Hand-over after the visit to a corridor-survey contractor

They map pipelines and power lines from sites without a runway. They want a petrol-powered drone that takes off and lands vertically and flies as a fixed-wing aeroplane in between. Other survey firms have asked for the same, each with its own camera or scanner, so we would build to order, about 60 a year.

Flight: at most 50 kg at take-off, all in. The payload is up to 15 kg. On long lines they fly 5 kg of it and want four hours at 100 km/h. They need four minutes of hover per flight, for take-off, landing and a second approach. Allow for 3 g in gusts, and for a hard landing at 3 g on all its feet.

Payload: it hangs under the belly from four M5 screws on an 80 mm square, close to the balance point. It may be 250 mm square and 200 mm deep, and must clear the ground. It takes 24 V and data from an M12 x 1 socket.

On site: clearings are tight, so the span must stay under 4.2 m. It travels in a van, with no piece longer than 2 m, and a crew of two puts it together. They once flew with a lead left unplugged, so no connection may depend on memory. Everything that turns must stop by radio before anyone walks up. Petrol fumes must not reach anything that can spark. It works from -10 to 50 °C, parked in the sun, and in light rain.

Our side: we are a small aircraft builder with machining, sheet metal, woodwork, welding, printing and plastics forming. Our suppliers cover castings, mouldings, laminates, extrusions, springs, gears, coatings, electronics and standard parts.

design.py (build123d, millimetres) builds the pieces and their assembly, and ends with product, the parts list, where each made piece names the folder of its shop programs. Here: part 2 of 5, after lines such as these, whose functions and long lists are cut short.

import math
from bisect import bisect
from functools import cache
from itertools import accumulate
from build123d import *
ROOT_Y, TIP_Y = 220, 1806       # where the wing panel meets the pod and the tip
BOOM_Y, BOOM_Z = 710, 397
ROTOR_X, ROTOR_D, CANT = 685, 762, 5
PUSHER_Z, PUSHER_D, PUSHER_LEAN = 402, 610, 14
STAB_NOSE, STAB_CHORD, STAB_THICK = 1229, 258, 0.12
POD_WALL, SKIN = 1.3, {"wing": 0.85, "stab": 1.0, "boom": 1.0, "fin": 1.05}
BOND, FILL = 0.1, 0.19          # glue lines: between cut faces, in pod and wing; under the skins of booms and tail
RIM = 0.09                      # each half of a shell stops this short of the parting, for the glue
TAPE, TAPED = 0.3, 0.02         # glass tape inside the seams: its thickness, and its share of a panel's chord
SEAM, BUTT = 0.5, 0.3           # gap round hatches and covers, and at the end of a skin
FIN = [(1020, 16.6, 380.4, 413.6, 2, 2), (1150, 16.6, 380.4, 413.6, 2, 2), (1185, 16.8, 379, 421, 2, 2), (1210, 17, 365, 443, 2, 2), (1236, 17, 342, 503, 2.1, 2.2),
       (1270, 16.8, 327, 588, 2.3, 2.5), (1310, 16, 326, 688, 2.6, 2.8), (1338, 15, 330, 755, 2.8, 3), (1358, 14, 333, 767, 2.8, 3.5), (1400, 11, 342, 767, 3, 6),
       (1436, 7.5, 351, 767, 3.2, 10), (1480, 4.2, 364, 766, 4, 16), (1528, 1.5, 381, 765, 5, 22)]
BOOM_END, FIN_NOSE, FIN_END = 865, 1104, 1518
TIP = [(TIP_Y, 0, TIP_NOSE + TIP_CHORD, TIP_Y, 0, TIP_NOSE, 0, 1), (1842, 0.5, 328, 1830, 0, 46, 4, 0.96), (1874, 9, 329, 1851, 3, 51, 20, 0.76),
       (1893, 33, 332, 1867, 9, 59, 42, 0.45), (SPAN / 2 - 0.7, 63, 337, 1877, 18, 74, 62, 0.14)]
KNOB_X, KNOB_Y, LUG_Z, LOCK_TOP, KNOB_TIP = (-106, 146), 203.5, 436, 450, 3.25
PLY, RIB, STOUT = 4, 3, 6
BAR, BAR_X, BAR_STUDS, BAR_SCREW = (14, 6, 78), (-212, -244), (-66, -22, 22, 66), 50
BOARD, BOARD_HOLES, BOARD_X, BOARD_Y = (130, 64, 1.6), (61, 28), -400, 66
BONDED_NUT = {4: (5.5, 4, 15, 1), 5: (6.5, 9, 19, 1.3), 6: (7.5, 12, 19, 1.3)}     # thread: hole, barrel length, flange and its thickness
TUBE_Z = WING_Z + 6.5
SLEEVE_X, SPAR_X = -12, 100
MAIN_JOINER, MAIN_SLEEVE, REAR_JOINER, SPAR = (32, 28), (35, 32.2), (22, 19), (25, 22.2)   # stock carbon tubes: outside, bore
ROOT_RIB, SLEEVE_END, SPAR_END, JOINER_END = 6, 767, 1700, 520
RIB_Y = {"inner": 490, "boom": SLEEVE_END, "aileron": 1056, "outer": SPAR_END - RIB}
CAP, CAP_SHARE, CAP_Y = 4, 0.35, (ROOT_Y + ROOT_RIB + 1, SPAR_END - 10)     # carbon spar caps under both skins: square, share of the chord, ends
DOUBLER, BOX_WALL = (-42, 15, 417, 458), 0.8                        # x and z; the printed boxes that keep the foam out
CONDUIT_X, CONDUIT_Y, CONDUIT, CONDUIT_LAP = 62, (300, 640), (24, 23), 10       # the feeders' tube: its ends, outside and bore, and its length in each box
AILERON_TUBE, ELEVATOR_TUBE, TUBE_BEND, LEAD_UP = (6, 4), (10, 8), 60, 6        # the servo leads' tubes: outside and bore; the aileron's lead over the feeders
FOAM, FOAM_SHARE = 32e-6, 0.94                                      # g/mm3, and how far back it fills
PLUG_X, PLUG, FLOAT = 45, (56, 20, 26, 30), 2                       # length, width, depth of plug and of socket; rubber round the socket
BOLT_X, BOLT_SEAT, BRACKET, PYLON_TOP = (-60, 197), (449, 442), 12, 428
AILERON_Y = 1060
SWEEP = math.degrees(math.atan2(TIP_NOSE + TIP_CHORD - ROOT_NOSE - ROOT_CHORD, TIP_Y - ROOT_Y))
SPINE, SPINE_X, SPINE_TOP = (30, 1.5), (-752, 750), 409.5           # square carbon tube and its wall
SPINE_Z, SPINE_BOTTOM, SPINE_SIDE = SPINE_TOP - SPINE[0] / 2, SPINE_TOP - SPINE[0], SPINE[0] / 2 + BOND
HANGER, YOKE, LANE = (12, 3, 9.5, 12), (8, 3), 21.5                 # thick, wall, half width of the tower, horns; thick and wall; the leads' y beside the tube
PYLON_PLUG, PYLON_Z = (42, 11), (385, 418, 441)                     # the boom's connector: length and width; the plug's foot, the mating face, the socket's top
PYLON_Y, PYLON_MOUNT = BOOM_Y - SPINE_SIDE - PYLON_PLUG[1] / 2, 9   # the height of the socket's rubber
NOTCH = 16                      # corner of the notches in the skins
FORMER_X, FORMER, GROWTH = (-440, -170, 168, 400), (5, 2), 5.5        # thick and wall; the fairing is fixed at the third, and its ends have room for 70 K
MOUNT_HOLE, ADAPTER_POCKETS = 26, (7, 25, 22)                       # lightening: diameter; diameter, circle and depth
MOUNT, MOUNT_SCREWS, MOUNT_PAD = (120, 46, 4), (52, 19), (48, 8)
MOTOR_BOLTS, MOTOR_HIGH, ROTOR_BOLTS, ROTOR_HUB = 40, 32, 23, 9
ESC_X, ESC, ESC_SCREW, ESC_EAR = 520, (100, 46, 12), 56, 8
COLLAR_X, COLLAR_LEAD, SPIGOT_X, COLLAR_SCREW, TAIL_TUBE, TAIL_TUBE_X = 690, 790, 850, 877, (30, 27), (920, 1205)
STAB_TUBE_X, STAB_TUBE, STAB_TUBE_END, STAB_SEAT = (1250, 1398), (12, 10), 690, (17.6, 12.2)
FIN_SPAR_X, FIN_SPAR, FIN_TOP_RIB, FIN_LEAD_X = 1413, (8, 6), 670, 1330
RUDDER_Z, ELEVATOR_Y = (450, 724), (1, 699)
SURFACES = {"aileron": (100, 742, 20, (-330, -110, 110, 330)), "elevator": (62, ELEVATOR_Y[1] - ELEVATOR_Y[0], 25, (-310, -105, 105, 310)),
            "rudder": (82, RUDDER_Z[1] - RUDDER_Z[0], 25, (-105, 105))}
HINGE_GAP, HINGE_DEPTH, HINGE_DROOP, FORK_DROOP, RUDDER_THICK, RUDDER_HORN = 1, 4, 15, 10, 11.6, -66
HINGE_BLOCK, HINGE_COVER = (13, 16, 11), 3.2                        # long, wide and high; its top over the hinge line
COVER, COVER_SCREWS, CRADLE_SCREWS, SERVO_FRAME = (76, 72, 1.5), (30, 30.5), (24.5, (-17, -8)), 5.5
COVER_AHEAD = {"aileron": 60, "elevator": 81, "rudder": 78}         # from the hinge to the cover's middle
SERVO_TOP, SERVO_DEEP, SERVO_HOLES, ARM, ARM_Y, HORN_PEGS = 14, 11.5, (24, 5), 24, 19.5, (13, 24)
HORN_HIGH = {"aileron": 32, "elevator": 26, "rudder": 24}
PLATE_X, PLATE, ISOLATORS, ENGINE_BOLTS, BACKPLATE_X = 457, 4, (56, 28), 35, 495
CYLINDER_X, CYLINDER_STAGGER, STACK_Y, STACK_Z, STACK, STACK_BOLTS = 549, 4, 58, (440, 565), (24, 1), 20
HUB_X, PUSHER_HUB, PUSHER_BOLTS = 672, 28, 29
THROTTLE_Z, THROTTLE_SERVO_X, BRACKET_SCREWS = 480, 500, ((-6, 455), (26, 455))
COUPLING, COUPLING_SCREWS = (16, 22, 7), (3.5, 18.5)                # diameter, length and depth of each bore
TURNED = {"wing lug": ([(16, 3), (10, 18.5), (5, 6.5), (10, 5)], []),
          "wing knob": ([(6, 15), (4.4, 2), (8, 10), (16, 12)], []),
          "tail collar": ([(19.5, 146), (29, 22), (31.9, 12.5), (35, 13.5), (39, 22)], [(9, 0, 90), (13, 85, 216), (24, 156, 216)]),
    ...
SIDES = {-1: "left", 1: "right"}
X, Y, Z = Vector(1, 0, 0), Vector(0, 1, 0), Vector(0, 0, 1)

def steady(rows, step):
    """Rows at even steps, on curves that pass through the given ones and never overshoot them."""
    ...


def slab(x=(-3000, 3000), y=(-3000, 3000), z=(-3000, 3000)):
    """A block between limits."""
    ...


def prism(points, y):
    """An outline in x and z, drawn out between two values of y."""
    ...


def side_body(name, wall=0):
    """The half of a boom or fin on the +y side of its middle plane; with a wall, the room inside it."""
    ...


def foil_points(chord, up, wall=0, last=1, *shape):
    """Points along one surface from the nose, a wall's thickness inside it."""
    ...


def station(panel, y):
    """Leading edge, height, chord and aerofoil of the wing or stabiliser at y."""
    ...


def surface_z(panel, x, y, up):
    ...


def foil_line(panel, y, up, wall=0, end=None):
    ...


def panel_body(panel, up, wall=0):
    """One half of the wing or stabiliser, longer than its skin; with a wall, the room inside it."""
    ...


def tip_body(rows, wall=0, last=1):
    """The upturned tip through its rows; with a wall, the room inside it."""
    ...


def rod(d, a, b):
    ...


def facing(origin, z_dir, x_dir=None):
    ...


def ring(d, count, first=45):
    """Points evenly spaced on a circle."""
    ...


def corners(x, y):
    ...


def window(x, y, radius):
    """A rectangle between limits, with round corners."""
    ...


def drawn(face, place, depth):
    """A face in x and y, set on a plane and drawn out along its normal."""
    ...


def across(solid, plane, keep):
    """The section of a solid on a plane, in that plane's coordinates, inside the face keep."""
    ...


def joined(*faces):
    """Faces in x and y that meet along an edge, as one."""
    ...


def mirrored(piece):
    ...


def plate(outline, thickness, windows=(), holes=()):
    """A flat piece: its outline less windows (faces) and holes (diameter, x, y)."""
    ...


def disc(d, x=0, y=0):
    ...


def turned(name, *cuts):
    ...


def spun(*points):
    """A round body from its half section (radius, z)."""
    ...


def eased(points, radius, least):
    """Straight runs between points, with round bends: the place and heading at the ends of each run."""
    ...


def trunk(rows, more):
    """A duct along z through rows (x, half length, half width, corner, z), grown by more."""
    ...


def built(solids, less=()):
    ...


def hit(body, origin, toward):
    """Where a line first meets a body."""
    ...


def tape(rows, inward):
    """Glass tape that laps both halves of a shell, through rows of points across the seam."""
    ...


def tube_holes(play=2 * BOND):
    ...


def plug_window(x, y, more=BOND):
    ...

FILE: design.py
@cache
def make_bus_base():
    """Keeps the two bars apart and off the shelf, with room under the studs."""
    half, end = (BAR_X[0] - BAR_X[1]) / 2, BAR[2]
    with BuildPart() as base:
        add(drawn(window((-half - 12, half + 12), (-end - 2, end + 2), 3), Pos(), 2))
        for x, y in corners(half, BAR_SCREW):
            add(slab((x - 9, x + 9), (y - 6, y + 6), (0, 9)))
            add(rod(2.3, (x, y, 1), (x, y, 9)), mode=Mode.SUBTRACT)
        add([slab((x - 9, x + 9), (y - 2, y + 2), (0, 9)) for x in (-half, half) for y in (2 - end, 0, end - 2)])
        add(slab((-1, 1), (-end, end), (0, 26)))
    return base.part


@cache
def make_power_board():
    return plate(window((-BOARD[0] / 2, BOARD[0] / 2), (-BOARD[1] / 2, BOARD[1] / 2), 0), BOARD[2], holes=[(3.2, *p) for p in corners(*BOARD_HOLES)])


@cache
def make_board_tray():
    x, y = BOARD_HOLES
    with BuildPart() as tray:
        add(plate(window((-x - 5, x + 5), (-y - 5, y + 5), 5), 4, [window((7 - x, x - 7), (11 - y, y - 11), 5)]))
        with Locations(*corners(x, y), (4, 21), (4, -21)):      # the last two only bear, under the plugs
            Cylinder(3.5, 10, align=(Align.CENTER, Align.CENTER, Align.MIN))
        with Locations(*[(a, b, 10) for a, b in corners(x, y)]):
            Hole(1.15, 9)
    return tray.part


# ---- Control surfaces. In a surface's own frame the origin is on the hinge at mid length, x runs aft, y along the hinge, and the horn is on the -z side.
def hinge_frame(kind, side):
    chord, length = SURFACES[kind][:2]
    if kind == "rudder":
        return facing((FIN_END - chord, side * BOOM_Y, sum(RUDDER_Z) / 2), Y * side, X)
    panel, y = ("wing", (AILERON_Y + TIP_Y) / 2) if kind == "aileron" else ("stab", sum(ELEVATOR_Y) / 2)
    nose, _, whole, _ = station(panel, y)
    x = nose + whole - chord
    return Pos(x, side * y, surface_z(panel, x, y, 1) - HINGE_DEPTH) * Rot(0, 0, -side * SWEEP * (kind == "aileron"))


def surface_section(kind):
    """A bevelled strip: the nose leaves room to swing, and the faces run on from the skins."""
    chord, _, travel, _ = SURFACES[kind]
    swing = math.tan(math.radians(travel))
    if kind == "rudder":
        half = RUDDER_THICK / 2
        return [(HINGE_GAP, 0), (half * swing, half), (chord, 0.9), (chord, -0.9), (half * swing, -half)]
    panel, at = "wing" if kind == "aileron" else "stab", hinge_frame(kind, 1).position
    low, tail = surface_z(panel, at.X + 6, at.Y, -1) - at.Z, station(panel, at.Y)[1] - at.Z
    return [(HINGE_GAP, -2), (HINGE_GAP, HINGE_DEPTH), (chord, tail + 0.9), (chord, tail - 0.9), (-low * swing, low)]


def horn_seat(kind, x):
    """Height of the surface's horn side at x, and its slope."""
    (x1, z1), (x0, z0) = surface_section(kind)[-2:]
    return z0 + (z1 - z0) * (x - x0) / (x1 - x0), math.degrees(math.atan2(z1 - z0, x1 - x0))


def horn_y(kind, side=1):
    return -side * RUDDER_HORN if kind == "rudder" else 0


def surface_holes(kind, side=1):
    """Diameter, mouth, way in and depth of the holes for the hinges and the horn's pegs."""
    droop = math.radians(HINGE_DROOP * (kind != "rudder"))
    way = Vector(math.cos(droop), 0, -math.sin(droop))
    hinges = [(4.2, Vector(0, y, 0), way, 20) for y in SURFACES[kind][3]]
    return hinges + [(3.2, Vector(x, horn_y(kind, side), horn_seat(kind, x)[0] - 1), Z, 8) for x in HORN_PEGS]


def surface(kind, side=1):
    with BuildPart() as part:
        with BuildSketch(Plane.XZ):
            Polygon(*surface_section(kind), align=None)
        extrude(amount=SURFACES[kind][1] / 2, both=True)
        add([rod(d, mouth, mouth + way * depth) for d, mouth, way, depth in surface_holes(kind, side)], mode=Mode.SUBTRACT)
    return part.part


@cache
def make_aileron():
    return surface("aileron")


@cache
def make_elevator():
    return surface("elevator")


@cache
def make_left_rudder():
    return surface("rudder", -1)


@cache
def make_right_rudder():
    return surface("rudder", 1)


def fork_droop(kind):
    """The hinges of wing and stabiliser lie close under the upper skin, so their forks point down into their blocks."""
    return Rot(0, -FORK_DROOP * (kind != "rudder"), 0)


def hinge_block_limits(kind):
    """A block's x and z, in its surface's frame."""
    back, top = -HINGE_GAP - PLY - BOND, HINGE_BLOCK[2] / 2 if kind == "rudder" else HINGE_COVER
    return (back - HINGE_BLOCK[0], back), (top - HINGE_BLOCK[2], top)


def hinge_block(kind):
    """Stands ahead of the web and beds the whole of a fork's shank."""
    x, z = hinge_block_limits(kind)
    return built([slab(x, (-HINGE_BLOCK[1] / 2, HINGE_BLOCK[1] / 2), z)], [rod(4.2, (0, 0, 0), (-24, 0, 0)).moved(fork_droop(kind))])


@cache
def make_hinge_block():
    return hinge_block("aileron")


@cache
def make_rudder_hinge_block():
    return hinge_block("rudder")


def horn(kind):
    """In its surface's frame: a foot with two pegs, and a blade that reaches forward to an eye square under the hinge."""
    (z0, _), (z1, _), high = horn_seat(kind, 9), horn_seat(kind, 30), HORN_HIGH[kind]
    with BuildPart() as part:
        add(prism([(9, z0 - BOND), (30, z1 - BOND), (30, z1 - 2), (9, z0 - 2)], (-4, 4)))
        add(prism([(9, z0 - 1), (29, z1 - 1), (3, -high - 3), (-3.5, -high + 2)], (-1.5, 1.5)))
        add(rod(9, (0, -1.5, -high), (0, 1.5, -high)))
        add([rod(3, (x, 0, horn_seat(kind, x)[0] - 1.2), (x, 0, horn_seat(kind, x)[0] + 5.5)) for x in HORN_PEGS])
        add(rod(3.2, (0, -2, -high), (0, 2, -high)), mode=Mode.SUBTRACT)
    return part.part


@cache
def make_aileron_horn():
    return horn("aileron")


@cache
def make_elevator_horn():
    return horn("elevator")


@cache
def make_rudder_horn():
    return horn("rudder")


def fin_half(x):
    """Half the fin's thickness at the height of the boom."""
    rows = steady(FIN, 4)
    k = bisect([r[0] for r in rows], x)
    (x0, t0), (x1, t1) = rows[k - 1][:2], rows[k][:2]
    return t0 + (t1 - t0) * (x - x0) / (x1 - x0)


def hand(kind, side):
    """Which way along the hinge the servo's output points: outboard in the wing, inboard in the stabiliser, up in the fins."""
    return side if kind == "aileron" else -side


def cover_frame(kind, side):
    """The outer face of a servo cover, flush with the skin: x aft, y along the hinge, z into the skin."""
    hinge, ahead, y = hinge_frame(kind, side), COVER_AHEAD[kind], horn_y(kind, side) - hand(kind, side) * ARM_Y

    def skin(x):
        at = (hinge * Pos(x, y, 0)).position
        return 0.3 - fin_half(at.X) if kind == "rudder" else surface_z("wing" if kind == "aileron" else "stab", at.X, abs(at.Y), -1) - at.Z
    front, rear = skin(-ahead - 25), skin(-ahead + 25)
    return hinge * Pos(-ahead, y, (front + rear) / 2 - 0.3) * Rot(0, -math.degrees(math.atan2(rear - front, 50)), 0)


def cover_opening(kind, side):
    """The opening for a cover, seen square to the chord: a face and the plane that it lies on."""
    hinge = hinge_frame(kind, side)
    at = (hinge.inverse() * cover_frame(kind, side)).position
    return window((at.X - COVER[0] / 2 - SEAM, at.X + COVER[0] / 2 + SEAM), (at.Y - COVER[1] / 2 - SEAM, at.Y + COVER[1] / 2 + SEAM), 3 + SEAM), hinge * Pos(0, 0, -40)


def cradle_screws():
    return [(s * CRADLE_SCREWS[0], y) for s in SIDES for y in CRADLE_SCREWS[1]]


@cache
def make_servo_cover():
    x, y, thick = COVER
    return plate(window((-x / 2, x / 2), (-y / 2, y / 2), 3), thick, [window((-21, 1), (ARM_Y - 3, ARM_Y + 3), 2)], [(2.4, *p) for p in corners(*COVER_SCREWS) + cradle_screws()])


@cache
def make_servo_frame():
    x, y, _ = COVER
    return plate(window((-x / 2 + 0.5, x / 2 - 0.5), (-y / 2, y / 2), 3), SERVO_FRAME, [window((-29.6, 29.6), (-25, 25), 1)], [(1.7, *p) for p in corners(*COVER_SCREWS)])


@cache
def make_servo_cradle():
    """Two posts under the servo's flanges and a bridge, standing on the cover's inner face."""
    flange, mid = SERVO_TOP - 9, SERVO_DEEP - COVER[2]
    with BuildPart() as cradle:
        add([slab((s * 20.3, s * 29), (-24, flange), (0, 18.5)) for s in SIDES])
        add(slab((-29, 29), (-24, SERVO_TOP - 34.3), (0, 4)))
        add([rod(1.7, (x, y, 0), (x, y, 6.5)) for x, y in cradle_screws()], mode=Mode.SUBTRACT)
        add([rod(1.7, (x, flange, mid + z), (x, flange - 8.5, mid + z)) for x, z in corners(*SERVO_HOLES)], mode=Mode.SUBTRACT)
    return cradle.part


def linkage(kind, side):
    """The servo's shaft, the eye of its arm and the eye of the horn, in the plane of arm and horn."""
    cover, y = cover_frame(kind, side), hand(kind, side) * ARM_Y
    return [(cover * Pos(-10, y, SERVO_DEEP)).position, (cover * Pos(-10, y, SERVO_DEEP - ARM)).position, (hinge_frame(kind, side) * Pos(0, horn_y(kind, side), -HORN_HIGH[kind])).position]


# ---- Wing
def foil_face(panel, y, end, start=None):
    """The room inside a panel at y, less the glue line, back to x = end. It begins so far behind the nose, or behind its tape."""
    upper, lower = (foil_line(panel, y, up, SKIN[panel] + (BOND if panel == "wing" else FILL), end + 3) for up in (1, -1))
    nose, _, chord, _ = station(panel, y)
    points = upper[::-1] + lower[1:]
    face = Face(Wire([Edge.make_spline(points, parameters=list(range(len(points)))), Edge.make_line(points[-1], points[0])]))
    return (face & window((nose + (start or TAPED * chord + 1), end), (300, 500), 0)).faces()[0]


def nose_tape(panel, span):
    def section(y):
        nose, z, chord, shape = station(panel, y)
        lines = [[(nose + a, y, z + b) for a, b in foil_points(chord, 1, wall, TAPED, *shape)[::-2] + foil_points(chord, -1, wall, TAPED, *shape)[2::2]]
                 for wall in (SKIN[panel] + FILL, SKIN[panel] + FILL + TAPE)]
        return Wire([*[Edge.make_spline(line) for line in lines], *[Edge.make_line(lines[0][k], lines[1][k]) for k in (0, -1)]])
    return built([Solid.make_loft([section(y) for y in span], True)])


@cache
def make_right_wing_tape():
    return nose_tape("wing", (CAP_Y[0], TIP_Y - 13))


@cache
def make_left_wing_tape():
    return mirrored(make_right_wing_tape())


def cap_spot(y, up):
    """The middle of the upper (1) or lower (-1) spar cap at y."""
    nose, _, chord, _ = station("wing", y)
    x = nose + CAP_SHARE * chord
    return Vector(x, y, surface_z("wing", x, y, up) - up * (SKIN["wing"] + FILL + CAP / 2))


def cap_notches(y, thickness):
    """Where the caps pass, aslant, through a rib that starts at y."""
    half = CAP / 2 + 2 * BOND + 0.06 * thickness
    return [window((p.X - half, p.X + half), (p.Z - up * (CAP / 2 + 2 * BOND), p.Z + up * CAP * 2), 0) for up in SIDES for p in [cap_spot(y + thickness / 2, up)]]


CAP_LENGTH = round((cap_spot(CAP_Y[1], 1) - cap_spot(CAP_Y[0], 1)).length)


def cap_place(up, side=1):
    start, end = (Vector(p.X, side * p.Y, p.Z) for p in (cap_spot(y, up) for y in CAP_Y))
    return facing(start, end - start, Z.cross(end - start))


def web_x(y):
    """The front face of the wing's hinge web at y."""
    at = hinge_frame("aileron", 1).position
    return at.X + (y - at.Y) * math.tan(math.radians(SWEEP)) - HINGE_GAP - PLY


def servo_rib_y(kind, k):
    """Lower limit, along the span or height, of the rib on one side (-1, 1) of a servo."""
    at = cover_frame(kind, 1).position
    return (at.Z if kind == "rudder" else at.Y) + k * (COVER[1] / 2 + BOND + RIB / 2) - RIB / 2


def servo_rib_spot(k):
    """The ribs beside the aileron's servo stand square to its hinge: where one (-1, 1) crosses the spar, and where it ends."""
    cover, sweep = cover_frame("aileron", 1).position, math.radians(SWEEP)
    y = cover.Y + k * (COVER[1] / 2 + BOND + RIB / 2) / math.cos(sweep) + (cover.X - SPAR_X) * math.tan(sweep)
    return y, SPAR_X + (web_x(y) - SPAR_X) * math.cos(sweep) - BOND


def servo_rib_place(k, side):
    return Pos(SPAR_X, side * servo_rib_spot(k)[0], 0) * Rot(0, 0, -side * SWEEP) * Pos(-SPAR_X, 0, 0) * on_y(-RIB / 2, RIB, side)


# Wing ribs: y, the x where each ends, and its windows (x, half height)
WING_RIBS = {"inner": (RIB_Y["inner"], 245, [((-105, -42), 11), ((16, 42), 12), ((125, 180), 7)]), "boom": (RIB_Y["boom"], 255, [((18, 74), 12), ((125, 185), 7)]),
             "aileron": (RIB_Y["aileron"], 265, [((-30, 74), 11), ((125, 185), 7)]), "outer": (RIB_Y["outer"], web_x(RIB_Y["outer"]) - BOND, [((126, 190), 7)]),
             "inner servo": (*servo_rib_spot(-1), [((15, 74), 9), ((132, 178), 7)]), "outer servo": (*servo_rib_spot(1), [((22, 74), 9), ((132, 178), 7)])}


def rib_windows(name):
    return [window(x, (TUBE_Z - 1 - h, TUBE_Z - 1 + h), h - 0.1) for x, h in WING_RIBS[name][2]]


def wing_rib(name):
    y, end, _ = WING_RIBS[name]
    notches = cap_notches(y - RIB / 2 * ("servo" in name), RIB) * (y < CAP_Y[1])
    return plate(foil_face("wing", y + RIB, end), RIB, rib_windows(name) + notches, tube_holes()[name != "inner":] + [(CONDUIT[0] + 2 * BOND, CONDUIT_X, TUBE_Z)] * (name == "inner"))


@cache
def make_wing_root_rib():
    return plate(foil_face("wing", ROOT_Y + ROOT_RIB, 235, 3), ROOT_RIB, [plug_window(PLUG_X, TUBE_Z)], tube_holes() + [(10.2, x, LUG_Z) for x in KNOB_X])


@cache
def make_root_doubler():
    """Doubles the glue length through which the sleeve hands the boom's torque to the root rib."""
    return plate(window(DOUBLER[:2], DOUBLER[2:], 8), STOUT, holes=tube_holes()[:1])


@cache
def make_inner_rib():
    return wing_rib("inner")


@cache
def make_boom_rib():
    return wing_rib("boom")


@cache
def make_aileron_rib():
    return wing_rib("aileron")


@cache
def make_inner_servo_rib():
    return wing_rib("inner servo")


@cache
def make_outer_servo_rib():
    return wing_rib("outer servo")


@cache
def make_outer_rib():
    return wing_rib("outer")


def hinge_web(kind, span, heights):
    """The web that closes a panel ahead of its surface, in y and z of the surface's frame, with a seat for each hinge."""
    ys = [span[0] + (span[1] - span[0]) * k / 4 for k in range(5)]
    low, high = ([(y, heights(y, up)) for y in ys] for up in (-1, 1))
    outline = Face(Wire([Edge.make_spline(low), Edge.make_line(low[-1], high[-1]), Edge.make_spline(high[::-1]), Edge.make_line(high[0], low[0])]))
    return plate(outline, PLY, [window((y - 2.1, y + 2.1), (-3.1, 9), 2.05) for y in SURFACES[kind][3]])


@cache
def make_aileron_web():
    at = hinge_frame("aileron", 1).position
    inside = lambda y, up: surface_z("wing", web_x(at.Y + y) + PLY, at.Y + y, up) - at.Z - up * (SKIN["wing"] + BOND)
    return hinge_web("aileron", (AILERON_Y - at.Y - 0.5, TIP_Y - at.Y - 0.5), inside)


@cache
def make_elevator_web():
    at, half = hinge_frame("elevator", 1).position, SURFACES["elevator"][1] / 2
    return hinge_web("elevator", (-half, half), lambda y, up: surface_z("stab", at.X - HINGE_GAP, 0, up) - at.Z - up * (SKIN["stab"] + FILL))


def bracket_cuts():
    """Two windows, and at each bolt a seat for its head and a step that locates its hanger."""
    cuts = [window(x, (TUBE_Z - h, TUBE_Z + h), h - 0.1) for x, h in (((14, 80), 12), ((120, 178), 7))]
    for x, seat, out in zip(BOLT_X, BOLT_SEAT, SIDES):
        cuts += [window((x - 7 * out, x + 30 * out), (seat, 500), 1), window((x - (HANGER[0] / 2 + 2 * BOND) * out, x + 30 * out), (300, PYLON_TOP), 0)]
    return cuts


@cache
def make_boom_bracket():
    """A metal rib that ties sleeve and spar together and carries both boom bolts."""
    body = foil_face("wing", BOOM_Y + BRACKET / 2, 230) & window((BOLT_X[0] - 11, BOLT_X[1] + 11), (300, 500), 0)
    with BuildPart() as bracket:
        add(plate(body.faces()[0], BRACKET, cap_notches(BOOM_Y - BRACKET / 2, BRACKET) + bracket_cuts(), tube_holes()))
        add([rod(6.6, (x, PYLON_TOP - 1, BRACKET / 2), (x, seat + 1, BRACKET / 2)) for x, seat in zip(BOLT_X, BOLT_SEAT)], mode=Mode.SUBTRACT)
    return bracket.part


@cache
def make_joiner_stop():
    return plate(disc(SPAR[1] - 2 * BOND), PLY, holes=[(6, 0, 0)])


def bolt_opening(x, up):
    """In plan: for a boom bolt's head in the upper skin (1), for its hanger in the lower (-1)."""
    return disc(11, x, BOOM_Y) if up > 0 else window((x - 8, x + 8), (BOOM_Y - 20, BOOM_Y + 20), 3)


WELL_Y = PYLON_Y - PYLON_PLUG[1] / 2 - FLOAT, BOOM_Y - BRACKET / 2 - BOND - BOX_WALL


def well(more=0):
    """In plan, the way into the pylon box from below. The socket passes it with its leads beside it."""
    half = PYLON_PLUG[0] / 2 + FLOAT + more
    return window((CONDUIT_X - half, CONDUIT_X + half), (WELL_Y[0] - more, WELL_Y[1] + more), 3 + more)


def wing_cuts(up):
    """What is routed out of a right wing skin, in plan."""
    edge = web_x(AILERON_Y) + PLY, web_x(TIP_Y + 20) + PLY
    bay = Face(Wire.make_polygon([(edge[0], AILERON_Y), (400, AILERON_Y - 5), (400, TIP_Y + 20), (edge[1], TIP_Y + 20)]))
    cuts = [bay.fillet_2d(2, bay.vertices())] + [bolt_opening(x, up) for x in BOLT_X]
    if up < 0:
        opening, plane = cover_opening("aileron", 1)
        cuts += [well(), opening.moved(Pos(0, 0, -plane.position.Z) * plane)]
    return cuts


def panel_skin(panel, up, limit, cuts):
    z = station(panel, 0)[1]
    with BuildPart() as skin:
        add(panel_body(panel, up) & slab(**limit, z=(z + RIM * up, z + 60 * up)))
        add(panel_body(panel, up, SKIN[panel]), mode=Mode.SUBTRACT)
        add([drawn(face, Pos(0, 0, z - 50), 100) for face in cuts], mode=Mode.SUBTRACT)
    return skin.part


@cache
def make_right_upper_skin():
    return panel_skin("wing", 1, dict(y=(ROOT_Y + BUTT, TIP_Y - BUTT)), wing_cuts(1))


@cache
def make_right_lower_skin():
    return panel_skin("wing", -1, dict(y=(ROOT_Y + BUTT, TIP_Y - BUTT)), wing_cuts(-1))


@cache
def make_left_upper_skin():
    return mirrored(make_right_upper_skin())


@cache
def make_left_lower_skin():
    return mirrored(make_right_lower_skin())


def core_body(panel, span, share):
    """The room in a panel behind the nose's tape, back to a share of the chord."""
    def section(y):
        nose, _, chord, _ = station(panel, y)
        return foil_face(panel, y, nose + share * chord).outer_wire().moved(Location(Plane.XZ.offset(-y)))
    return Solid.make_loft([section(y) for y in span], True)


def throat(x, *places):
    """The rows of a box where the feeders' conduit plugs into it."""
    return [(x, CONDUIT[0] / 2 + BOND, CONDUIT[0] / 2 + BOND, CONDUIT[0] / 2, z) for z in places]


def root_trunk(more):
    """In the frame of the wing's plug."""
    mouth = [(0, PLUG[0] / 2 + 2 * BOND, PLUG[1] / 2 + 2 * BOND, 3, z) for z in (ROOT_RIB + BOND, PLUG[2] + 1)]
    return trunk(mouth + throat(CONDUIT_X - PLUG_X, CONDUIT_Y[0] - ROOT_Y, CONDUIT_Y[0] - ROOT_Y + CONDUIT_LAP), more)


@cache
def make_root_box():
    """Leads the feeders from the wing's plug into their conduit."""
    return built([root_trunk(BOX_WALL)], [root_trunk(0)])


def pylon_room(more):
    """A funnel from the conduit to the well over the boom's plug, grown by more."""
    rows = throat(0, CONDUIT_Y[1] - CONDUIT_LAP, CONDUIT_Y[1]) + [(0, PYLON_PLUG[0] / 2 - 2, 9, 4, y) for y in (WELL_Y[0] - 4, WELL_Y[0] + 4)]
    return [trunk(rows, more).moved(facing((CONDUIT_X, 0, TUBE_Z), Y, X)), drawn(well(more), Pos(0, 0, BOOM_Z), TUBE_Z + 11 + more - BOOM_Z)]


def pylon_spout(d):
    """Takes the aileron's conduit, in the bracket's window."""
    return rod(d, (CONDUIT_X, WELL_Y[1] + BOX_WALL / 2, TUBE_Z + LEAD_UP), (CONDUIT_X, BOOM_Y + 2, TUBE_Z + LEAD_UP))


@cache
def make_right_pylon_box():
    """Bonded to the lower skin and the bracket; it holds the boom's socket."""
    bore = pylon_spout(AILERON_TUBE[0] + 2 * BOND)
    with BuildPart() as box:
        add([*pylon_room(BOX_WALL), pylon_spout(AILERON_TUBE[0] + 2.4)])
        add([*pylon_room(0), bore, bore.moved(Pos(0, -BOX_WALL, 0))], mode=Mode.SUBTRACT)
        add(core_body("wing", (CONDUIT_Y[0], SLEEVE_END), 0.7), mode=Mode.INTERSECT)
    return box.part


@cache
def make_left_pylon_box():
    return mirrored(make_right_pylon_box())


BOX_FOOT, BOX_INLET = COVER[2] + SERVO_FRAME + BOND, {"aileron": 16, "elevator": 13}      # over the cover's outer face


def servo_room(more):
    """In a cover's frame: the servo's bay from the frame to beyond the upper skin, grown by more."""
    x, y = COVER[0] / 2 - 0.5 + more, COVER[1] / 2 + more
    return drawn(window((-x, x), (-y, y), 3 + more), Pos(0, 0, BOX_FOOT), 50)


def box_inlet(kind, beyond):
    """On the way of a right servo's lead, so far outside its box."""
    return (cover_frame(kind, 1) * Pos(0, -hand(kind, 1) * (COVER[1] / 2 + beyond), BOX_INLET[kind])).position


def aileron_way():
    """Corners of the aileron's conduit: through the bracket and the boom rib, over the spar, and along behind it."""
    high, middle = TUBE_Z + LEAD_UP, (RIB_Y["boom"] + RIB_Y["aileron"]) / 2 - 30
    return [Vector(CONDUIT_X, WELL_Y[1], high), Vector(CONDUIT_X, RIB_Y["boom"] + 20, high), Vector(SPAR_X, middle, TUBE_Z + 17.5), Vector(SPAR_X + 40, middle + 100, TUBE_Z),
            box_inlet("aileron", 60), box_inlet("aileron", -2)]


def aileron_run(d):
    """A round body along that way."""
    ends = eased(aileron_way(), TUBE_BEND, 6)
    path = Wire([Edge.make_tangent_arc(a, way, b) if k % 2 else Edge.make_line(a, b) for k, ((a, way), (b, _)) in enumerate(zip(ends, ends[1:]))])
    return Solid.sweep(Face(Wire.make_circle(d / 2, Plane(ends[0][0], z_dir=ends[0][1]))), path)


def elevator_way(side=1):
    """The ends of the elevator's straight conduit: at the stabiliser's end rib, and in the servo's box."""
    return [Vector(p.X, side * p.Y, p.Z) for p in (Vector(FIN_LEAD_X, stab_ribs()[-1] + RIB, BOOM_Z), box_inlet("elevator", -2))]


def servo_box(kind):
    """Four walls from the servo's frame to the upper skin, with a hole for the conduit."""
    cover = cover_frame(kind, 1)
    inlet = rod(AILERON_TUBE[0] + 2 * BOND, *aileron_way()[-2:]) if kind == "aileron" else rod(ELEVATOR_TUBE[0] + 2 * BOND, *elevator_way())
    with BuildPart() as box:
        add(servo_room(0).moved(cover))
        add([servo_room(-BOX_WALL).moved(cover), inlet], mode=Mode.SUBTRACT)
        add(core_body("wing" if kind == "aileron" else "stab", (cover.position.Y - 50, cover.position.Y + 50), 0.8), mode=Mode.INTERSECT)
    return box.part


@cache
def make_right_aileron_box():
    return servo_box("aileron")


@cache
def make_left_aileron_box():
    return mirrored(make_right_aileron_box())


@cache
def make_right_elevator_box():
    return servo_box("elevator")


@cache
def make_left_elevator_box():
    return mirrored(make_right_elevator_box())


def core_pockets(kind, side):
    """What the foam leaves free at a surface: its hinge blocks, the servo's frame and box, and the recess that a waxed dummy cover keeps."""
    (x, z), half = hinge_block_limits(kind), HINGE_BLOCK[1] / 2 + BOND
    blocks = [slab((x[0] - BOND, 0), (y - half, y + half), (z[0] - BOND, 20)).moved(hinge_frame(kind, side)) for y in SURFACES[kind][3]]
    recess = slab((-COVER[0] / 2 - 1, COVER[0] / 2 + 1), (-COVER[1] / 2 - 1, COVER[1] / 2 + 1), (-10, COVER[2]))
    return blocks + [room.moved(cover_frame(kind, side)) for room in (recess, servo_room(2 * BOND).moved(Pos(0, 0, -BOX_FOOT)))]


def rib_wall(outline, windows, thickness=RIB):
    """The room of a rib and its glue lines; the foam runs through its windows."""
    return drawn(outline.cut(*windows).faces()[0], Pos(0, 0, -BOND), thickness + 2 * BOND)

@cache
def make_right_wing_core():
    """Rigid foam, poured from the open tip while the skins lie in their tools. It keeps them from buckling and is the web between the caps.
    Boxes and conduits are bonded in before; waxed plugs keep the pockets at the boom bolts, and draw straight out through the skins' openings."""
    root = ROOT_Y + ROOT_RIB
    ribs = [rib_wall(window((-200, end + BOND), (380, 500), 0), rib_windows(name)).moved(servo_rib_place(1 if "outer" in name else -1, 1) if "servo" in name else on_y(y, RIB, 1))
            for name, (y, end, _) in WING_RIBS.items()]
    tubes = [rod(d, (x, root, z), (x, end + BOND, z)) for (d, x, z), end in zip(tube_holes(), (SLEEVE_END, SPAR_END))]
    caps = [slab((-CAP / 2 - BOND, CAP / 2 + BOND), (-CAP / 2 - BOND - 2 * (up < 0), CAP / 2 + BOND + 2 * (up > 0)), (-2, CAP_LENGTH + 1)).moved(cap_place(up)) for up in SIDES]
    at_root = [slab((DOUBLER[0] - BOND, DOUBLER[1] + 2), (root, root + STOUT + 2 * BOND)), *[rod(17, (x, root, LUG_Z), (x, root + 4, LUG_Z)) for x in KNOB_X]]
    pylon = [rib_wall(window((BOLT_X[0] - 11 - BOND, BOLT_X[1] + 11 + BOND), (380, 500), 0), bracket_cuts(), BRACKET).moved(on_y(BOOM_Y - BRACKET / 2, BRACKET, 1))]
    for x, seat in zip(BOLT_X, BOLT_SEAT):
        pylon += [drawn(bolt_opening(x, 1), Pos(0, 0, seat - BOND), 30), drawn(bolt_opening(x, -1), Pos(0, 0, PYLON_TOP + HANGER[3] + 1), -50)]
    ways = [root_trunk(BOX_WALL + BOND).moved(facing((PLUG_X, ROOT_Y, TUBE_Z), Y, X)), rod(CONDUIT[0] + 2 * BOND, *[(CONDUIT_X, y, TUBE_Z) for y in CONDUIT_Y]),
            *pylon_room(BOX_WALL + 2 * BOND), pylon_spout(AILERON_TUBE[0] + 2.6), aileron_run(AILERON_TUBE[0] + 2 * BOND)]
    bay = slab((-HINGE_GAP - PLY - BOND, 200), (-SURFACES["aileron"][1] / 2 - 4, 500)).moved(hinge_frame("aileron", 1))
    core = built([core_body("wing", (root + BOND, TIP_Y - 12 - BOND), FOAM_SHARE)], [bay, *ribs, *tubes, *caps, *at_root, *pylon, *ways, *core_pockets("aileron", 1)])
    return built([core.solids().sort_by(SortBy.VOLUME)[-1]])


@cache
def make_left_wing_core():
    return mirrored(make_right_wing_core())


@cache
def make_right_tip():
    """A hollow print with a spigot into the skins."""
    spigot = foil_face("wing", TIP_Y + 1, web_x(TIP_Y) - 1, 3)
    rows, first = steady(TIP, 13), lambda y: (TIP_Y + y, *TIP[0][1:3], TIP_Y + y, *TIP[0][4:])
    with BuildPart() as tip:
        add(tip_body(rows))
        add(drawn(spigot, Plane.XZ.offset(-TIP_Y - 1), 13))
        add(tip_body([first(-14), first(6)], 2.4, 0.58), mode=Mode.SUBTRACT)
        add(tip_body([first(2), *rows[1:-3]], 1.3, 0.8), mode=Mode.SUBTRACT)
    return tip.part


@cache
def make_left_tip():
    return mirrored(make_right_tip())


# ---- Booms
def boom_cuts():
    """What is routed out of a boom skin, seen from the side: a face and how far from the parting it reaches."""
    y = BOOM_Y - 30
    under = foil_line("wing", y, -1, -1)
    rear = under[-1][0] + 6
    saddle = Face(Wire([Edge.make_spline(under, parameters=list(range(len(under)))),
                        *Wire.make_polygon([under[-1], (rear, 430), (rear, 455), (under[0][0], 455), under[0]], False).edges()]))
    saddle = saddle.fillet_2d(3, [v for v in saddle.vertices() if v.X > rear - 1])
    mounts = [(window((e * ROTOR_X - MOUNT[0] / 2 - 2 - GROWTH, e * ROTOR_X + MOUNT[0] / 2 + 2 + GROWTH), (403, 443), NOTCH), MOUNT[1] / 2 + SEAM) for e in SIDES]
    sinks = [(window((e * (ESC_X - ESC_SCREW - 4 - GROWTH), e * (ESC_X + ESC[0] / 2 + 42)), (344, 384), NOTCH), ESC[1] / 2 + SEAM) for e in SIDES]
    return [(saddle, 40), *mounts, *sinks]


@cache
def make_boom_right_skin():
    with BuildPart() as skin:
        add(side_body("boom") & slab(x=(-900, BOOM_END), y=(RIM, 60)))
        add(side_body("boom", SKIN["boom"]), mode=Mode.SUBTRACT)
        add([drawn(face, Plane.XZ.offset(-depth), depth + 1) for face, depth in boom_cuts()], mode=Mode.SUBTRACT)
    return skin.part


@cache
def make_boom_left_skin():
    return mirrored(make_boom_right_skin())


def boom_tape(xs, up):
    """Along the keel (-1) or the crown (1); it bridges the bead of glue inside the seam."""
    room = side_body("boom", SKIN["boom"] + FILL)
    halves = [[hit(room, (x, y, BOOM_Z + 100 * up), Z * -up) - Z * up * bead for y, bead in ((0.5, 0.2), (4, 0.1), (8, 0))] for x in xs]
    return tape([[Vector(p.X, -p.Y, p.Z) for p in half[::-1]] + half for half in halves], Z * -up)


@cache
def make_keel_tape():
    return boom_tape(range(-450, 451, 50), -1)


@cache
def make_front_crown_tape():
    return boom_tape(range(-610, -129, 10), 1)


@cache
def make_rear_crown_tape():
    return boom_tape(range(340, 611, 6), 1)


def spine_room(top=SPINE_TOP + BOND):
    """The tube's section and its glue line, in y and z."""
    return window((-SPINE_SIDE, SPINE_SIDE), (SPINE_BOTTOM - BOND, top), 0)


def under_spine(half, wall, top, radius):
    """An outline in y and z that wraps the tube from below, with round lower corners."""
    face = window((-half, half), (SPINE_BOTTOM - BOND - wall, top), 0)
    return face.fillet_2d(radius, face.vertices().sort_by(Axis.Y)[:2])


@cache
def make_boom_hanger():
    """A ring bonded round the tube, so that this needs no hole. Its tower takes the boom bolt, and its horns find the bracket before the plug meets its socket."""
    thick, wall, tower, horn = HANGER
    half, fork, top = SPINE[0] / 2 + wall, BRACKET / 2 + 2 * BOND, PYLON_TOP + horn
    side = [(half, SPINE_TOP), (half, SPINE_TOP + 2), (tower, PYLON_TOP - 7), (tower, top), (fork + 1.5, top), (fork, top - 3), (fork, PYLON_TOP)]
    outline = joined(under_spine(half, wall, SPINE_TOP, wall), Face(Wire.make_polygon(side + [(-y, z) for y, z in side[::-1]])))
    return built([plate(outline, thick, [spine_room()])], [rod(6, (0, SPINE_TOP, thick / 2), (0, PYLON_TOP, thick / 2))])


@cache
def make_motor_yoke():
    """Bonded under the tube; the motor mount closes it."""
    thick, wall = YOKE
    holes = [rod(d, (s * MOUNT_SCREWS[1], SPINE_TOP, thick / 2), (s * MOUNT_SCREWS[1], SPINE_TOP - depth, thick / 2)) for s in SIDES for d, depth in ((4, 11), (3.3, 13))]
    return built([plate(under_spine(MOUNT[1] / 2, wall, SPINE_TOP, 9), thick, [spine_room(500)])], holes)


@cache
def make_controller_saddle():
    with BuildPart() as saddle:
        add(plate(under_spine(SPINE_SIDE + 2, 2, SPINE_Z, 2), 8, [spine_room(500)]))
        add(slab((-4.5, 4.5), (SPINE_BOTTOM - BOND - ESC_EAR, SPINE_BOTTOM - BOND), (0, 8)))
        add(rod(2.3, (0, SPINE_BOTTOM, 4), (0, SPINE_BOTTOM - 10, 4)), mode=Mode.SUBTRACT)
    return saddle.part


@cache
def make_boom_former():
    """Bonded in the skins, and a sliding fit round the tube; it keeps the leads in their lanes."""
    (thick, wall), side = FORMER, SPINE[0] / 2 + FILL
    half = across(side_body("boom", SKIN["boom"] + FILL), Plane.YZ.offset(FORMER_X[0]), window((0, 50), (300, BOOM_Z), 0))
    around = lambda more, corner: window((-side - more, side + more), (SPINE_Z - side - more, SPINE_Z + side + more), corner)
    lanes = [window((s * (side + wall), s * (LANE + 3.7)), (386.5, 420), 3) for s in SIDES]
    return plate(joined(half, half.mirror(Plane.YZ), around(wall, wall)), thick, [around(0, 0), *lanes, window((-9, 9), (360, 372), 0)])


MOTOR_SEAT = Pos(0, 0, MOUNT_PAD[1]) * Rot(-CANT, 0, 0)     # on its mount: the motor leans outward, which helps it to yaw


@cache
def make_motor_mount():
    length, wide, ears = MOUNT
    with BuildPart() as mount:
        add(drawn(window((-length / 2, length / 2), (-wide / 2, wide / 2), 3), Pos(), ears))
        add(slab((-MOUNT_PAD[0] / 2, MOUNT_PAD[0] / 2), (-wide / 2, wide / 2), (0, 12)))
        split(bisect_by=Plane(MOTOR_SEAT), keep=Keep.BOTTOM)
        add([rod(4.5, (x, y, 0), (x, y, ears)) for x, y in corners(*MOUNT_SCREWS)] + [rod(MOUNT_HOLE, (0, 0, 0), (0, 0, 12))], mode=Mode.SUBTRACT)
        for x, y in ring(MOTOR_BOLTS, 4):       # motor base: four M4 on a 40 circle
            add([rod(d, (x, y, top), (x, y, -14)).moved(MOTOR_SEAT) for d, top in ((4.5, 1), (8.5, -4))], mode=Mode.SUBTRACT)
    return mount.part


@cache
def make_rotor_adapter():
    d, circle, depth = ADAPTER_POCKETS
    return turned("rotor adapter", *[rod(4.5, (x, y, 0), (x, y, 27)) for x, y in ring(ROTOR_BOLTS, 4)], *[rod(d, (x, y, 0), (x, y, depth)) for x, y in ring(circle, 4, 0)])


@cache
def make_rotor_clamp():
    return plate(disc(36), 3, holes=[(4.5, *p) for p in ring(ROTOR_BOLTS, 4)] + [(8, 0, 0)])


@cache
def make_spine_block():
    """Fills the spine's end round the collar's shank."""
    half = SPINE[0] / 2 - SPINE[1] - BOND
    with BuildPart() as block:
        add(drawn(window((-half, half), (-half, half), 1), Plane.YZ.offset(COLLAR_X), SPINE_X[1] - COLLAR_X))
        add(rod(TURNED["tail collar"][0][0][0] + 2 * BOND, (COLLAR_X, 0, BOOM_Z - SPINE_Z), (SPINE_X[1], 0, BOOM_Z - SPINE_Z)), mode=Mode.SUBTRACT)
    return block.part


COLLAR_INLET = facing((0, 0, COLLAR_LEAD - COLLAR_X), (0, 1, -1))       # the tail's lead comes in aslant, from the side


@cache
def make_tail_collar():
    """Its z runs aft and its x up."""
    screw = COLLAR_SCREW - COLLAR_X
    return turned("tail collar", rod(5, (0, 0, 3), (0, 0, 20)).moved(COLLAR_INLET), rod(4.5, (0, -18, screw), (0, 18, screw)))


@cache
def make_tail_spigot():
    z = COLLAR_SCREW - SPIGOT_X
    return turned("tail spigot", rod(4, (0, -13, z), (0, 13, z)))


# ---- Tail
def fin_cuts(inner):
    """What is routed out of the right fin's inner or outer skin, in x and z."""
    cuts = [window((FIN_END - SURFACES["rudder"][0] - HINGE_GAP, FIN_END + 20), (RUDDER_Z[0] - 1.5, RUDDER_Z[1] + 1.5), 2)]
    cuts += [disc(12.8 if inner else 15.8, x, BOOM_Z) for x in STAB_TUBE_X]
    if inner:
        at = cover_frame("rudder", 1).position
        cuts += [disc(10, FIN_LEAD_X, BOOM_Z), window((at.X - COVER[0] / 2 - SEAM, at.X + COVER[0] / 2 + SEAM), (at.Z - COVER[1] / 2 - SEAM, at.Z + COVER[1] / 2 + SEAM), 3 + SEAM)]
    return cuts


def fin_skin(inner):
    """The half on the +y side of a fin's middle plane."""
    with BuildPart() as skin:
        add(side_body("fin") & slab(x=(FIN_NOSE, FIN_END), y=(RIM, 60)))
        add(side_body("fin", SKIN["fin"]), mode=Mode.SUBTRACT)
        add([drawn(face, Plane.XZ.offset(-30), 31) for face in fin_cuts(inner)], mode=Mode.SUBTRACT)
    return skin.part


@cache
def make_right_fin_outer_skin():
    return fin_skin(False)


@cache
def make_left_fin_inner_skin():
    return fin_skin(True)


@cache
def make_left_fin_outer_skin():
    return mirrored(make_right_fin_outer_skin())


@cache
def make_right_fin_inner_skin():
    return mirrored(make_left_fin_inner_skin())


RUDDER_WEB_X = FIN_END - SURFACES["rudder"][0] - HINGE_GAP - PLY


def fin_section(z, x, nose=3):
    """The room inside the fin at height z, between two values of x, with its nose cut back."""
    half = across(side_body("fin", SKIN["fin"] + FILL), Plane.XY.offset(z), window(x, (0, 30), 0))
    whole = joined(half, half.mirror(Plane.XZ))
    return (whole & window((whole.bounding_box().min.X + nose, 1600), (-30, 30), 0)).faces()[0]


def fin_rib(z, windows):
    return plate(fin_section(z + RIB, (1100, RUDDER_WEB_X - BOND), 10), RIB, [window(x, (-h, h), h - 0.1) for x, h in windows], [(FIN_SPAR[0] + 2 * BOND, FIN_SPAR_X, 0)])


@cache
def make_lower_fin_rib():
    return fin_rib(servo_rib_y("rudder", -1), [((1262, 1312), 8), ((1325, 1385), 6.5)])


@cache
def make_middle_fin_rib():
    return fin_rib(servo_rib_y("rudder", 1), [((1295, 1385), 6)])


@cache
def make_upper_fin_rib():
    return fin_rib(FIN_TOP_RIB, [((1345, 1392), 4)])


@cache
def make_fin_tape():
    room = side_body("fin", SKIN["fin"] + FILL)
    halves = [[hit(room, (1000, y, z), X) for y in (0.5, 2.5, 4.5, 6)] for z in range(460, 730, 10)]
    return tape([[Vector(p.X, -p.Y, p.Z) for p in half[::-1]] + half for half in halves], X)


@cache
def make_rudder_web():
    half = across(side_body("fin", SKIN["fin"] + FILL), Plane.YZ.offset(RUDDER_WEB_X + PLY), window((0, 30), (372, 742), 0))
    return plate(joined(half, half.mirror(Plane.YZ)), PLY, holes=[(4.2, 0, sum(RUDDER_Z) / 2 + y) for y in SURFACES["rudder"][3]])


@cache
def make_right_fin_root():
    """Plugs into the tail tube, and takes the stabiliser's plugs, the fin's spar and the leads."""
    end = TAIL_TUBE_X[1]
    with BuildPart() as root:
        add(drawn(fin_section(BOOM_Z - 14, (end + 4, RUDDER_WEB_X - BOND)), Pos(0, 0, BOOM_Z - 14), 28))
        add(rod(TAIL_TUBE[1] - 2 * BOND, (end - 55, 0, BOOM_Z), (end + 20, 0, BOOM_Z)))
        add([drawn(disc(15, x, BOOM_Z), Plane.XZ.offset(-seat), seat) for x, seat in zip(STAB_TUBE_X, STAB_SEAT)])
        add(rod(16, (end - 56, 0, BOOM_Z), (1236, 0, BOOM_Z)), mode=Mode.SUBTRACT)
        add([drawn(window(x, (-h, h), h - 1), Pos(0, 0, z), 40) for x, h, z in (((1220, 1238), 7, BOOM_Z), ((1264, 1340), 11, 380), ((1344, 1384), 8, 380))], mode=Mode.SUBTRACT)
        add(rod(10, (FIN_LEAD_X, 0, BOOM_Z), (FIN_LEAD_X, -20, BOOM_Z)), mode=Mode.SUBTRACT)
        for x in STAB_TUBE_X:
            add([rod(12.2, (x, -4, BOOM_Z), (x, -20, BOOM_Z)), rod(5.5, (x, -20, BOOM_Z), (x, 20, BOOM_Z))], mode=Mode.SUBTRACT)
        add(rod(FIN_SPAR[0] + 2 * BOND, (FIN_SPAR_X, 0, BOOM_Z - 10), (FIN_SPAR_X, 0, BOOM_Z + 20)), mode=Mode.SUBTRACT)
    return root.part


@cache
def make_left_fin_root():
    return mirrored(make_right_fin_root())


STAB_END_X = STAB_NOSE + STAB_CHORD - SURFACES["elevator"][0] - HINGE_GAP


def stab_cuts(up):
    """What is routed out of a stabiliser skin, in plan: its ends follow the fins."""
    edge = [(x, BOOM_Y - fin_half(x) - 0.8) for x in range(STAB_NOSE - 10, STAB_END_X + 24, 24)]
    end = Face(Wire([Edge.make_spline(edge), *Wire.make_polygon([edge[-1], (edge[-1][0], BOOM_Y + 10), (edge[0][0], BOOM_Y + 10), edge[0]], False).edges()]))
    covers = [opening.moved(Pos(0, 0, -plane.position.Z) * plane) for opening, plane in (cover_opening("elevator", s) for s in SIDES)]
    return [end, end.mirror(Plane.XZ)] + covers * (up < 0)


@cache
def make_stabiliser_upper_skin():
    return panel_skin("stab", 1, dict(x=(1200, STAB_END_X), y=(-BOOM_Y, BOOM_Y)), stab_cuts(1))


@cache
def make_stabiliser_lower_skin():
    return panel_skin("stab", -1, dict(x=(1200, STAB_END_X), y=(-BOOM_Y, BOOM_Y)), stab_cuts(-1))


def stab_windows():
    return [window(x, (BOOM_Z - h, BOOM_Z + h), h - 0.1) for x, h in (((1268, 1308), 8), ((1318, 1376), 6.5))]


def stab_ribs():
    return servo_rib_y("elevator", -1), servo_rib_y("elevator", 1), STAB_TUBE_END - 8


@cache
def make_stabiliser_rib():
    return plate(foil_face("stab", 0, STAB_END_X - PLY - BOND), RIB, stab_windows(), [(STAB_TUBE[0] + 2 * BOND, x, BOOM_Z) for x in STAB_TUBE_X])


@cache
def make_stabiliser_tape():
    return nose_tape("stab", (-STAB_TUBE_END, STAB_TUBE_END))


@cache
def make_stabiliser_core():
    """Poured like the wing's, through an end rib's front window, round the servos' boxes and conduits."""
    *inner, last = stab_ribs()
    wall = rib_wall(window((1200, 1500), (350, 450), 0), stab_windows())
    ribs = [wall.moved(on_y(-RIB / 2, RIB, 1))] + [wall.moved(on_y(y, RIB, s)) for y in inner for s in SIDES]
    tubes = [rod(STAB_TUBE[0] + 2 * BOND, (x, -BOOM_Y, BOOM_Z), (x, BOOM_Y, BOOM_Z)) for x in STAB_TUBE_X]
    ways = [rod(ELEVATOR_TUBE[0] + 2 * BOND, *elevator_way(s)) for s in SIDES]
    body = core_body("stab", (BOND - last, last - BOND), (STAB_END_X - PLY - BOND - STAB_NOSE) / STAB_CHORD)
    core = built([body], [*ribs, *tubes, *ways, *core_pockets("elevator", -1), *core_pockets("elevator", 1)])
    return built([core.solids().sort_by(SortBy.VOLUME)[-1]])


@cache
def make_stabiliser_plug():
    return turned("stabiliser plug")


# ---- Engine installation
@cache
def make_engine_plate():
    """Its x is the product's y, its y the height over the crankshaft."""
    with BuildSketch() as outline:
        RectangleRounded(2 * ISOLATORS[0] + 22, 92, 14)
        add(window((-16, 36), (30, 62), 6))
    holes = [(6.6, *p) for p in corners(*ISOLATORS) + corners(ENGINE_BOLTS, ENGINE_BOLTS)] + [(4, y, z - PUSHER_Z) for y, z in BRACKET_SCREWS]
    return plate(outline.sketch.faces()[0], PLATE, holes=holes + [(52, 0, 0)])


@cache
def make_engine_standoff():
    return turned("engine standoff")


@cache
def make_exhaust_stack():
    return built([rod(STACK[0], (0, 0, 0), (0, 0, STACK_Z[1] - STACK_Z[0]))], [rod(STACK[0] - 2 * STACK[1], (0, 0, -1), (0, 0, 200))])


def flange_outline():
    return window((-STACK_BOLTS - 7, STACK_BOLTS + 7), (-16, 16), 10)


@cache
def make_exhaust_flange():
    return plate(flange_outline(), 4, holes=[(STACK[0] + 0.2, 0, 0)] + [(5.5, s * STACK_BOLTS, 0) for s in SIDES])


@cache
def make_throttle_bracket():
    back, flange = PLATE_X + PLATE, THROTTLE_SERVO_X - 9
    with BuildPart() as bracket:
        add(drawn(window((-19, 39), (447, THROTTLE_Z + 10), 3), Plane.YZ.offset(back), 4))
        add([drawn(window(y, (THROTTLE_Z - 10, THROTTLE_Z + 10), 3), Plane.YZ.offset(back), flange - back) for y in ((-19, -10.3), (30.3, 39))])
        add([rod(4.5, (back, y, z), (back + 4, y, z)) for y, z in BRACKET_SCREWS], mode=Mode.SUBTRACT)
        add(rod(8, (back, 10, THROTTLE_Z), (back + 4, 10, THROTTLE_Z)), mode=Mode.SUBTRACT)      # for the servo's lead
        add([rod(1.7, (flange, 10 + y, THROTTLE_Z + z), (flange - 8.5, 10 + y, THROTTLE_Z + z)) for y, z in corners(*SERVO_HOLES)], mode=Mode.SUBTRACT)
    return bracket.part


# ---- Bought parts
@cache
def make_screw(name):
    """A standard screw by its name; its shank points to -z."""
    kind, size = name.split()
    d, length = (float(v) for v in size.lstrip("M").split("x"))
    head, high = {"ISO4762": {4: (7, 4), 5: (8.5, 5), 6: (10, 6)}, "ISO7380": {3: (5.7, 1.65), 4: (7.6, 2.2), 5: (9.5, 2.75), 6: (10.5, 3.3)},
                  "TAPPING": {2.2: (4.2, 1.8), 2.9: (5.5, 2.4)}, "ISO4026": {3: (3, 0)}}[kind][d]
    crown = {"ISO4762": [(head / 2, 0.9 * high), (0.45 * head, high)], "ISO7380": [(head / 2, 0.15 * high), (0.4 * head, 0.65 * high), (0.22 * head, high)],
             "TAPPING": [(head / 2, 0.55 * high), (0.33 * head, high)], "ISO4026": []}[kind]
    tip = (0.1 * d, 0.8 * d) if kind == "TAPPING" else (0.39 * d, 0.11 * d)
    with BuildPart() as screw:
        add(spun((0, -length), (tip[0], -length), (d / 2, tip[1] - length), (d / 2, 0), *([(head / 2, 0)] + crown) * bool(crown), (0, high)))
        with BuildSketch(Plane.XY.offset(high)):
            RegularPolygon(d * (0.46 if kind == "ISO4762" else 0.3), 6)
        extrude(amount=-0.55 * (high or d), mode=Mode.SUBTRACT)
    return screw.part


@cache
def make_lock_nut(d):
    flats, low, high = {3: (5.5, 2.4, 4), 6: (10, 5.2, 7)}[d]
    with BuildPart() as nut:
        with BuildSketch():
            RegularPolygon(flats / 2, 6, major_radius=False)
        extrude(amount=low)
        add(rod(0.94 * flats, (0, 0, 0), (0, 0, high)))
        Hole(d / 2, 2 * high)
    return nut.part


@cache
def make_tube(outside, bore, length, lead=0):
    """Carbon tubes and washers, from z = 0; lead is a chamfer at each end."""
    r = outside / 2
    wall = [(r - lead, 0), (r, 3 * lead), (r, length - 3 * lead), (r - lead, length)] if lead else [(r, 0), (r, length)]
    return built([spun((bore / 2, 0), *wall, (bore / 2, length))])


@cache
def make_boom_spine():
    side, wall = SPINE
    with BuildPart() as spine:
        with BuildSketch(Plane.YZ.offset(SPINE_X[0])):
            Rectangle(side, side)
            Rectangle(side - 2 * wall, side - 2 * wall, mode=Mode.SUBTRACT)
        extrude(amount=SPINE_X[1] - SPINE_X[0])
    return spine.part


@cache
def make_spar_cap():
    return make_box(CAP, CAP, CAP_LENGTH, 0)


@cache
def make_right_aileron_conduit():
    return built([aileron_run(AILERON_TUBE[0])], [aileron_run(AILERON_TUBE[1])])


@cache
def make_left_aileron_conduit():
    return mirrored(make_right_aileron_conduit())


@cache
def make_elevator_conduit():
    start, end = elevator_way()
    return make_tube(*ELEVATOR_TUBE, round((end - start).length))


@cache
def make_insert():
    return built([spun((3, -8), (3.5, -8), (3.5, 0), (3, 0))])


@cache
def make_throttle_coupling():
    """Its disc slides between the hubs, and takes up the offset of the two shafts."""
    d, length, bore = COUPLING
    holes = [rod(6, (0, 0, z), (0, 0, z + bore)) for z in (0, length - bore)] + [rod(3, (0, 0, z), (d, 0, z)) for z in COUPLING_SCREWS]
    return built([rod(d, (0, 0, 0), (0, 0, length))], holes + [make_tube(d + 1, d - 1, length - 2 * bore).moved(Pos(0, 0, bore))])


@cache
def make_bonded_nut(d):
    """Its flange lies on z = 0, on the far side from the screw."""
    hole, length, flange, thick = BONDED_NUT[d]
    return built([spun((d / 2, -length), (hole / 2 - 0.05, -length), (hole / 2 - 0.05, 0), (flange / 2, 0), (flange / 2, thick), (d / 2, thick))])


@cache
def make_box(x, y, z, radius=3):
    """A boxed unit, standing on z = 0."""
    return built([drawn(window((-x / 2, x / 2), (-y / 2, y / 2), radius), Pos(), z)])


@cache
def make_motor_base():
    holes = [rod(4, (x, y, 0), (x, y, 7)) for x, y in ring(MOTOR_BOLTS, 4)] + [rod(13, (x, y, 0), (x, y, 4)) for x, y in ring(66, 8, 0)]
    return built([spun((11, 0), (40, 0), (44, 3), (25, 3), (25, 7), (14, 7), (14, 22), (11, 22), (11, 16), (9, 16), (9, 7), (11, 7))], holes)


@cache
def make_motor_stator():
    """36 wound teeth on a spider."""
    with BuildPart() as stator:
        with BuildSketch(Plane.XY.offset(7)):
            Circle(28)
            with PolarLocations(33.5, 36):
                Rectangle(13, 4.2)
            with PolarLocations(20.5, 6):
                Circle(4.5, mode=Mode.SUBTRACT)
            Circle(14, mode=Mode.SUBTRACT)
        extrude(amount=15)
    return stator.part


@cache
def make_motor_bearing():
    return make_tube(22, 10.04, 6)


@cache
def make_motor_ring():
    return make_tube(90, 81.4, 19.5)


@cache
def make_motor_bell():
    """The cap with its vents, and the shaft with its clip."""
    holes = [rod(4, (x, y, 23), (x, y, MOTOR_HIGH)) for x, y in ring(ROTOR_BOLTS, 4)] + [rod(13, (x, y, 22), (x, y, 33)) for x, y in ring(62, 8, 0)]
    return built([spun((0, 0.2), (6.5, 0.2), (6.5, 0.9), (5, 0.9), (5, 22.1), (6.5, 22.1), (6.5, 23), (17, 23), (22, 29), (39, 26.5), (41, 23), (45, 23), (45, 27), (41, 30), (23, MOTOR_HIGH),
                       (4.97, MOTOR_HIGH), (4.97, MOTOR_HIGH + 5), (0, MOTOR_HIGH + 5))], holes)


def propeller(rows, pitch, hub, bolts, clockwise):
    """Two blades through rows (radius, chord, thickness, steepest angle) on a hub (diameter, height); it pulls toward +z."""
    wires = []
    for r, chord, thick, most in rows:
        angle = min(math.degrees(math.atan2(pitch, 2 * math.pi * r)), most)
        upper, lower = (foil_points(chord, up, 0, 1, thick / chord, 0.03) for up in (1, -1))
        way = 1 if clockwise else -1
        points = [(Pos(r, 0, hub[1] / 2) * Rot(-way * angle, 0, 0) * Pos(0, way * (a - 0.4 * chord), b - 0.02 * chord)).position for a, b in upper[::-2] + lower[2::2]]
        wires.append(Wire([Edge.make_spline(points, parameters=list(range(len(points)))), Edge.make_line(points[-1], points[0])]))
    blade = Solid.make_loft(wires)
    holes = [rod(d, (x, y, -1), (x, y, 40)) for d, x, y in [(10, 0, 0), *bolts]]
    return built([rod(hub[0], (0, 0, 0), (0, 0, hub[1])), blade, blade.rotate(Axis.Z, 180)], holes)


ROTOR_BLADE = [(13, 22, 6, 0), (45, 32, 6.5, 9), (80, 56, 7, 17), (120, 70, 7, 19), (170, 66, 6, 19), (230, 55, 4.8, 19), (290, 43, 3.6, 19), (345, 29, 2.5, 19), (ROTOR_D / 2, 15, 1.3, 19)]
PUSHER_BLADE = [(19, 28, 19, 0), (50, 38, 17, 22), (85, 49, 12, 29), (125, 53, 9, 29), (170, 51, 7, 29), (215, 44, 5.5, 29), (260, 34, 4, 29), (PUSHER_D / 2, 17, 2, 29)]


@cache
def make_rotor(clockwise):
    return propeller(ROTOR_BLADE, 254, (40, ROTOR_HUB), [(4.2, *p) for p in ring(ROTOR_BOLTS, 4)], clockwise)


@cache
def make_pusher():
    return propeller(PUSHER_BLADE, 305, (52, PUSHER_HUB), [(5.2, *p) for p in ring(PUSHER_BOLTS, 6, 0)], True)


@cache
def make_pusher_washer():
    return plate(disc(44), 4, holes=[(5.5, *p) for p in ring(PUSHER_BOLTS, 6, 0)] + [(10.2, 0, 0)])


@cache
def make_controller():
    """Hangs under z = 0 by two ears, with its fins in the air stream."""
    length, wide, high = ESC
    fins = [slab((-length / 2 + 3, length / 2 - 3), (y - 0.6, y + 0.6), (-high - 3, -high)) for y in range(-20, 21, 5)]
    ears = slab((-ESC_SCREW - 4, ESC_SCREW + 4), (-4, 4), (-ESC_EAR - 2, -ESC_EAR))
    return built([drawn(window((-length / 2, length / 2), (-wide / 2, wide / 2), 3), Pos(0, 0, -high), high), ears, *fins],
                 [rod(3.2, (k * ESC_SCREW, 0, -high), (k * ESC_SCREW, 0, 0)) for k in SIDES])


PLUG_PINS = [(7, -18), (7, 18), (9, 3)]     # two power pins, and the signal insert off centre as the key
PYLON_PINS = [(7, -13), (7, 13), (8, 1.5)]


def tapered_pins(pins):
    return [spun((0, -1), (d / 2, -1), (d / 2, 4), (d / 2 - 1.5, 8), (0, 8)).moved(Pos(x, 0, 0)) for d, x in pins]


@cache
def make_plug():
    return built([make_box(*PLUG[:3])], [rod(d + 0.2, (x, 0, 0), (x, 0, 9)) for d, x in PLUG_PINS])


@cache
def make_socket():
    """Its tapered pins draw it into line on its rubber mount."""
    return built([make_box(*PLUG[:2], PLUG[3] - BOND).moved(Pos(0, 0, -PLUG[3])), *tapered_pins(PLUG_PINS)])


@cache
def make_socket_mount():
    return plate(plug_window(0, 0, FLOAT), ROOT_RIB, [plug_window(0, 0, 0)])
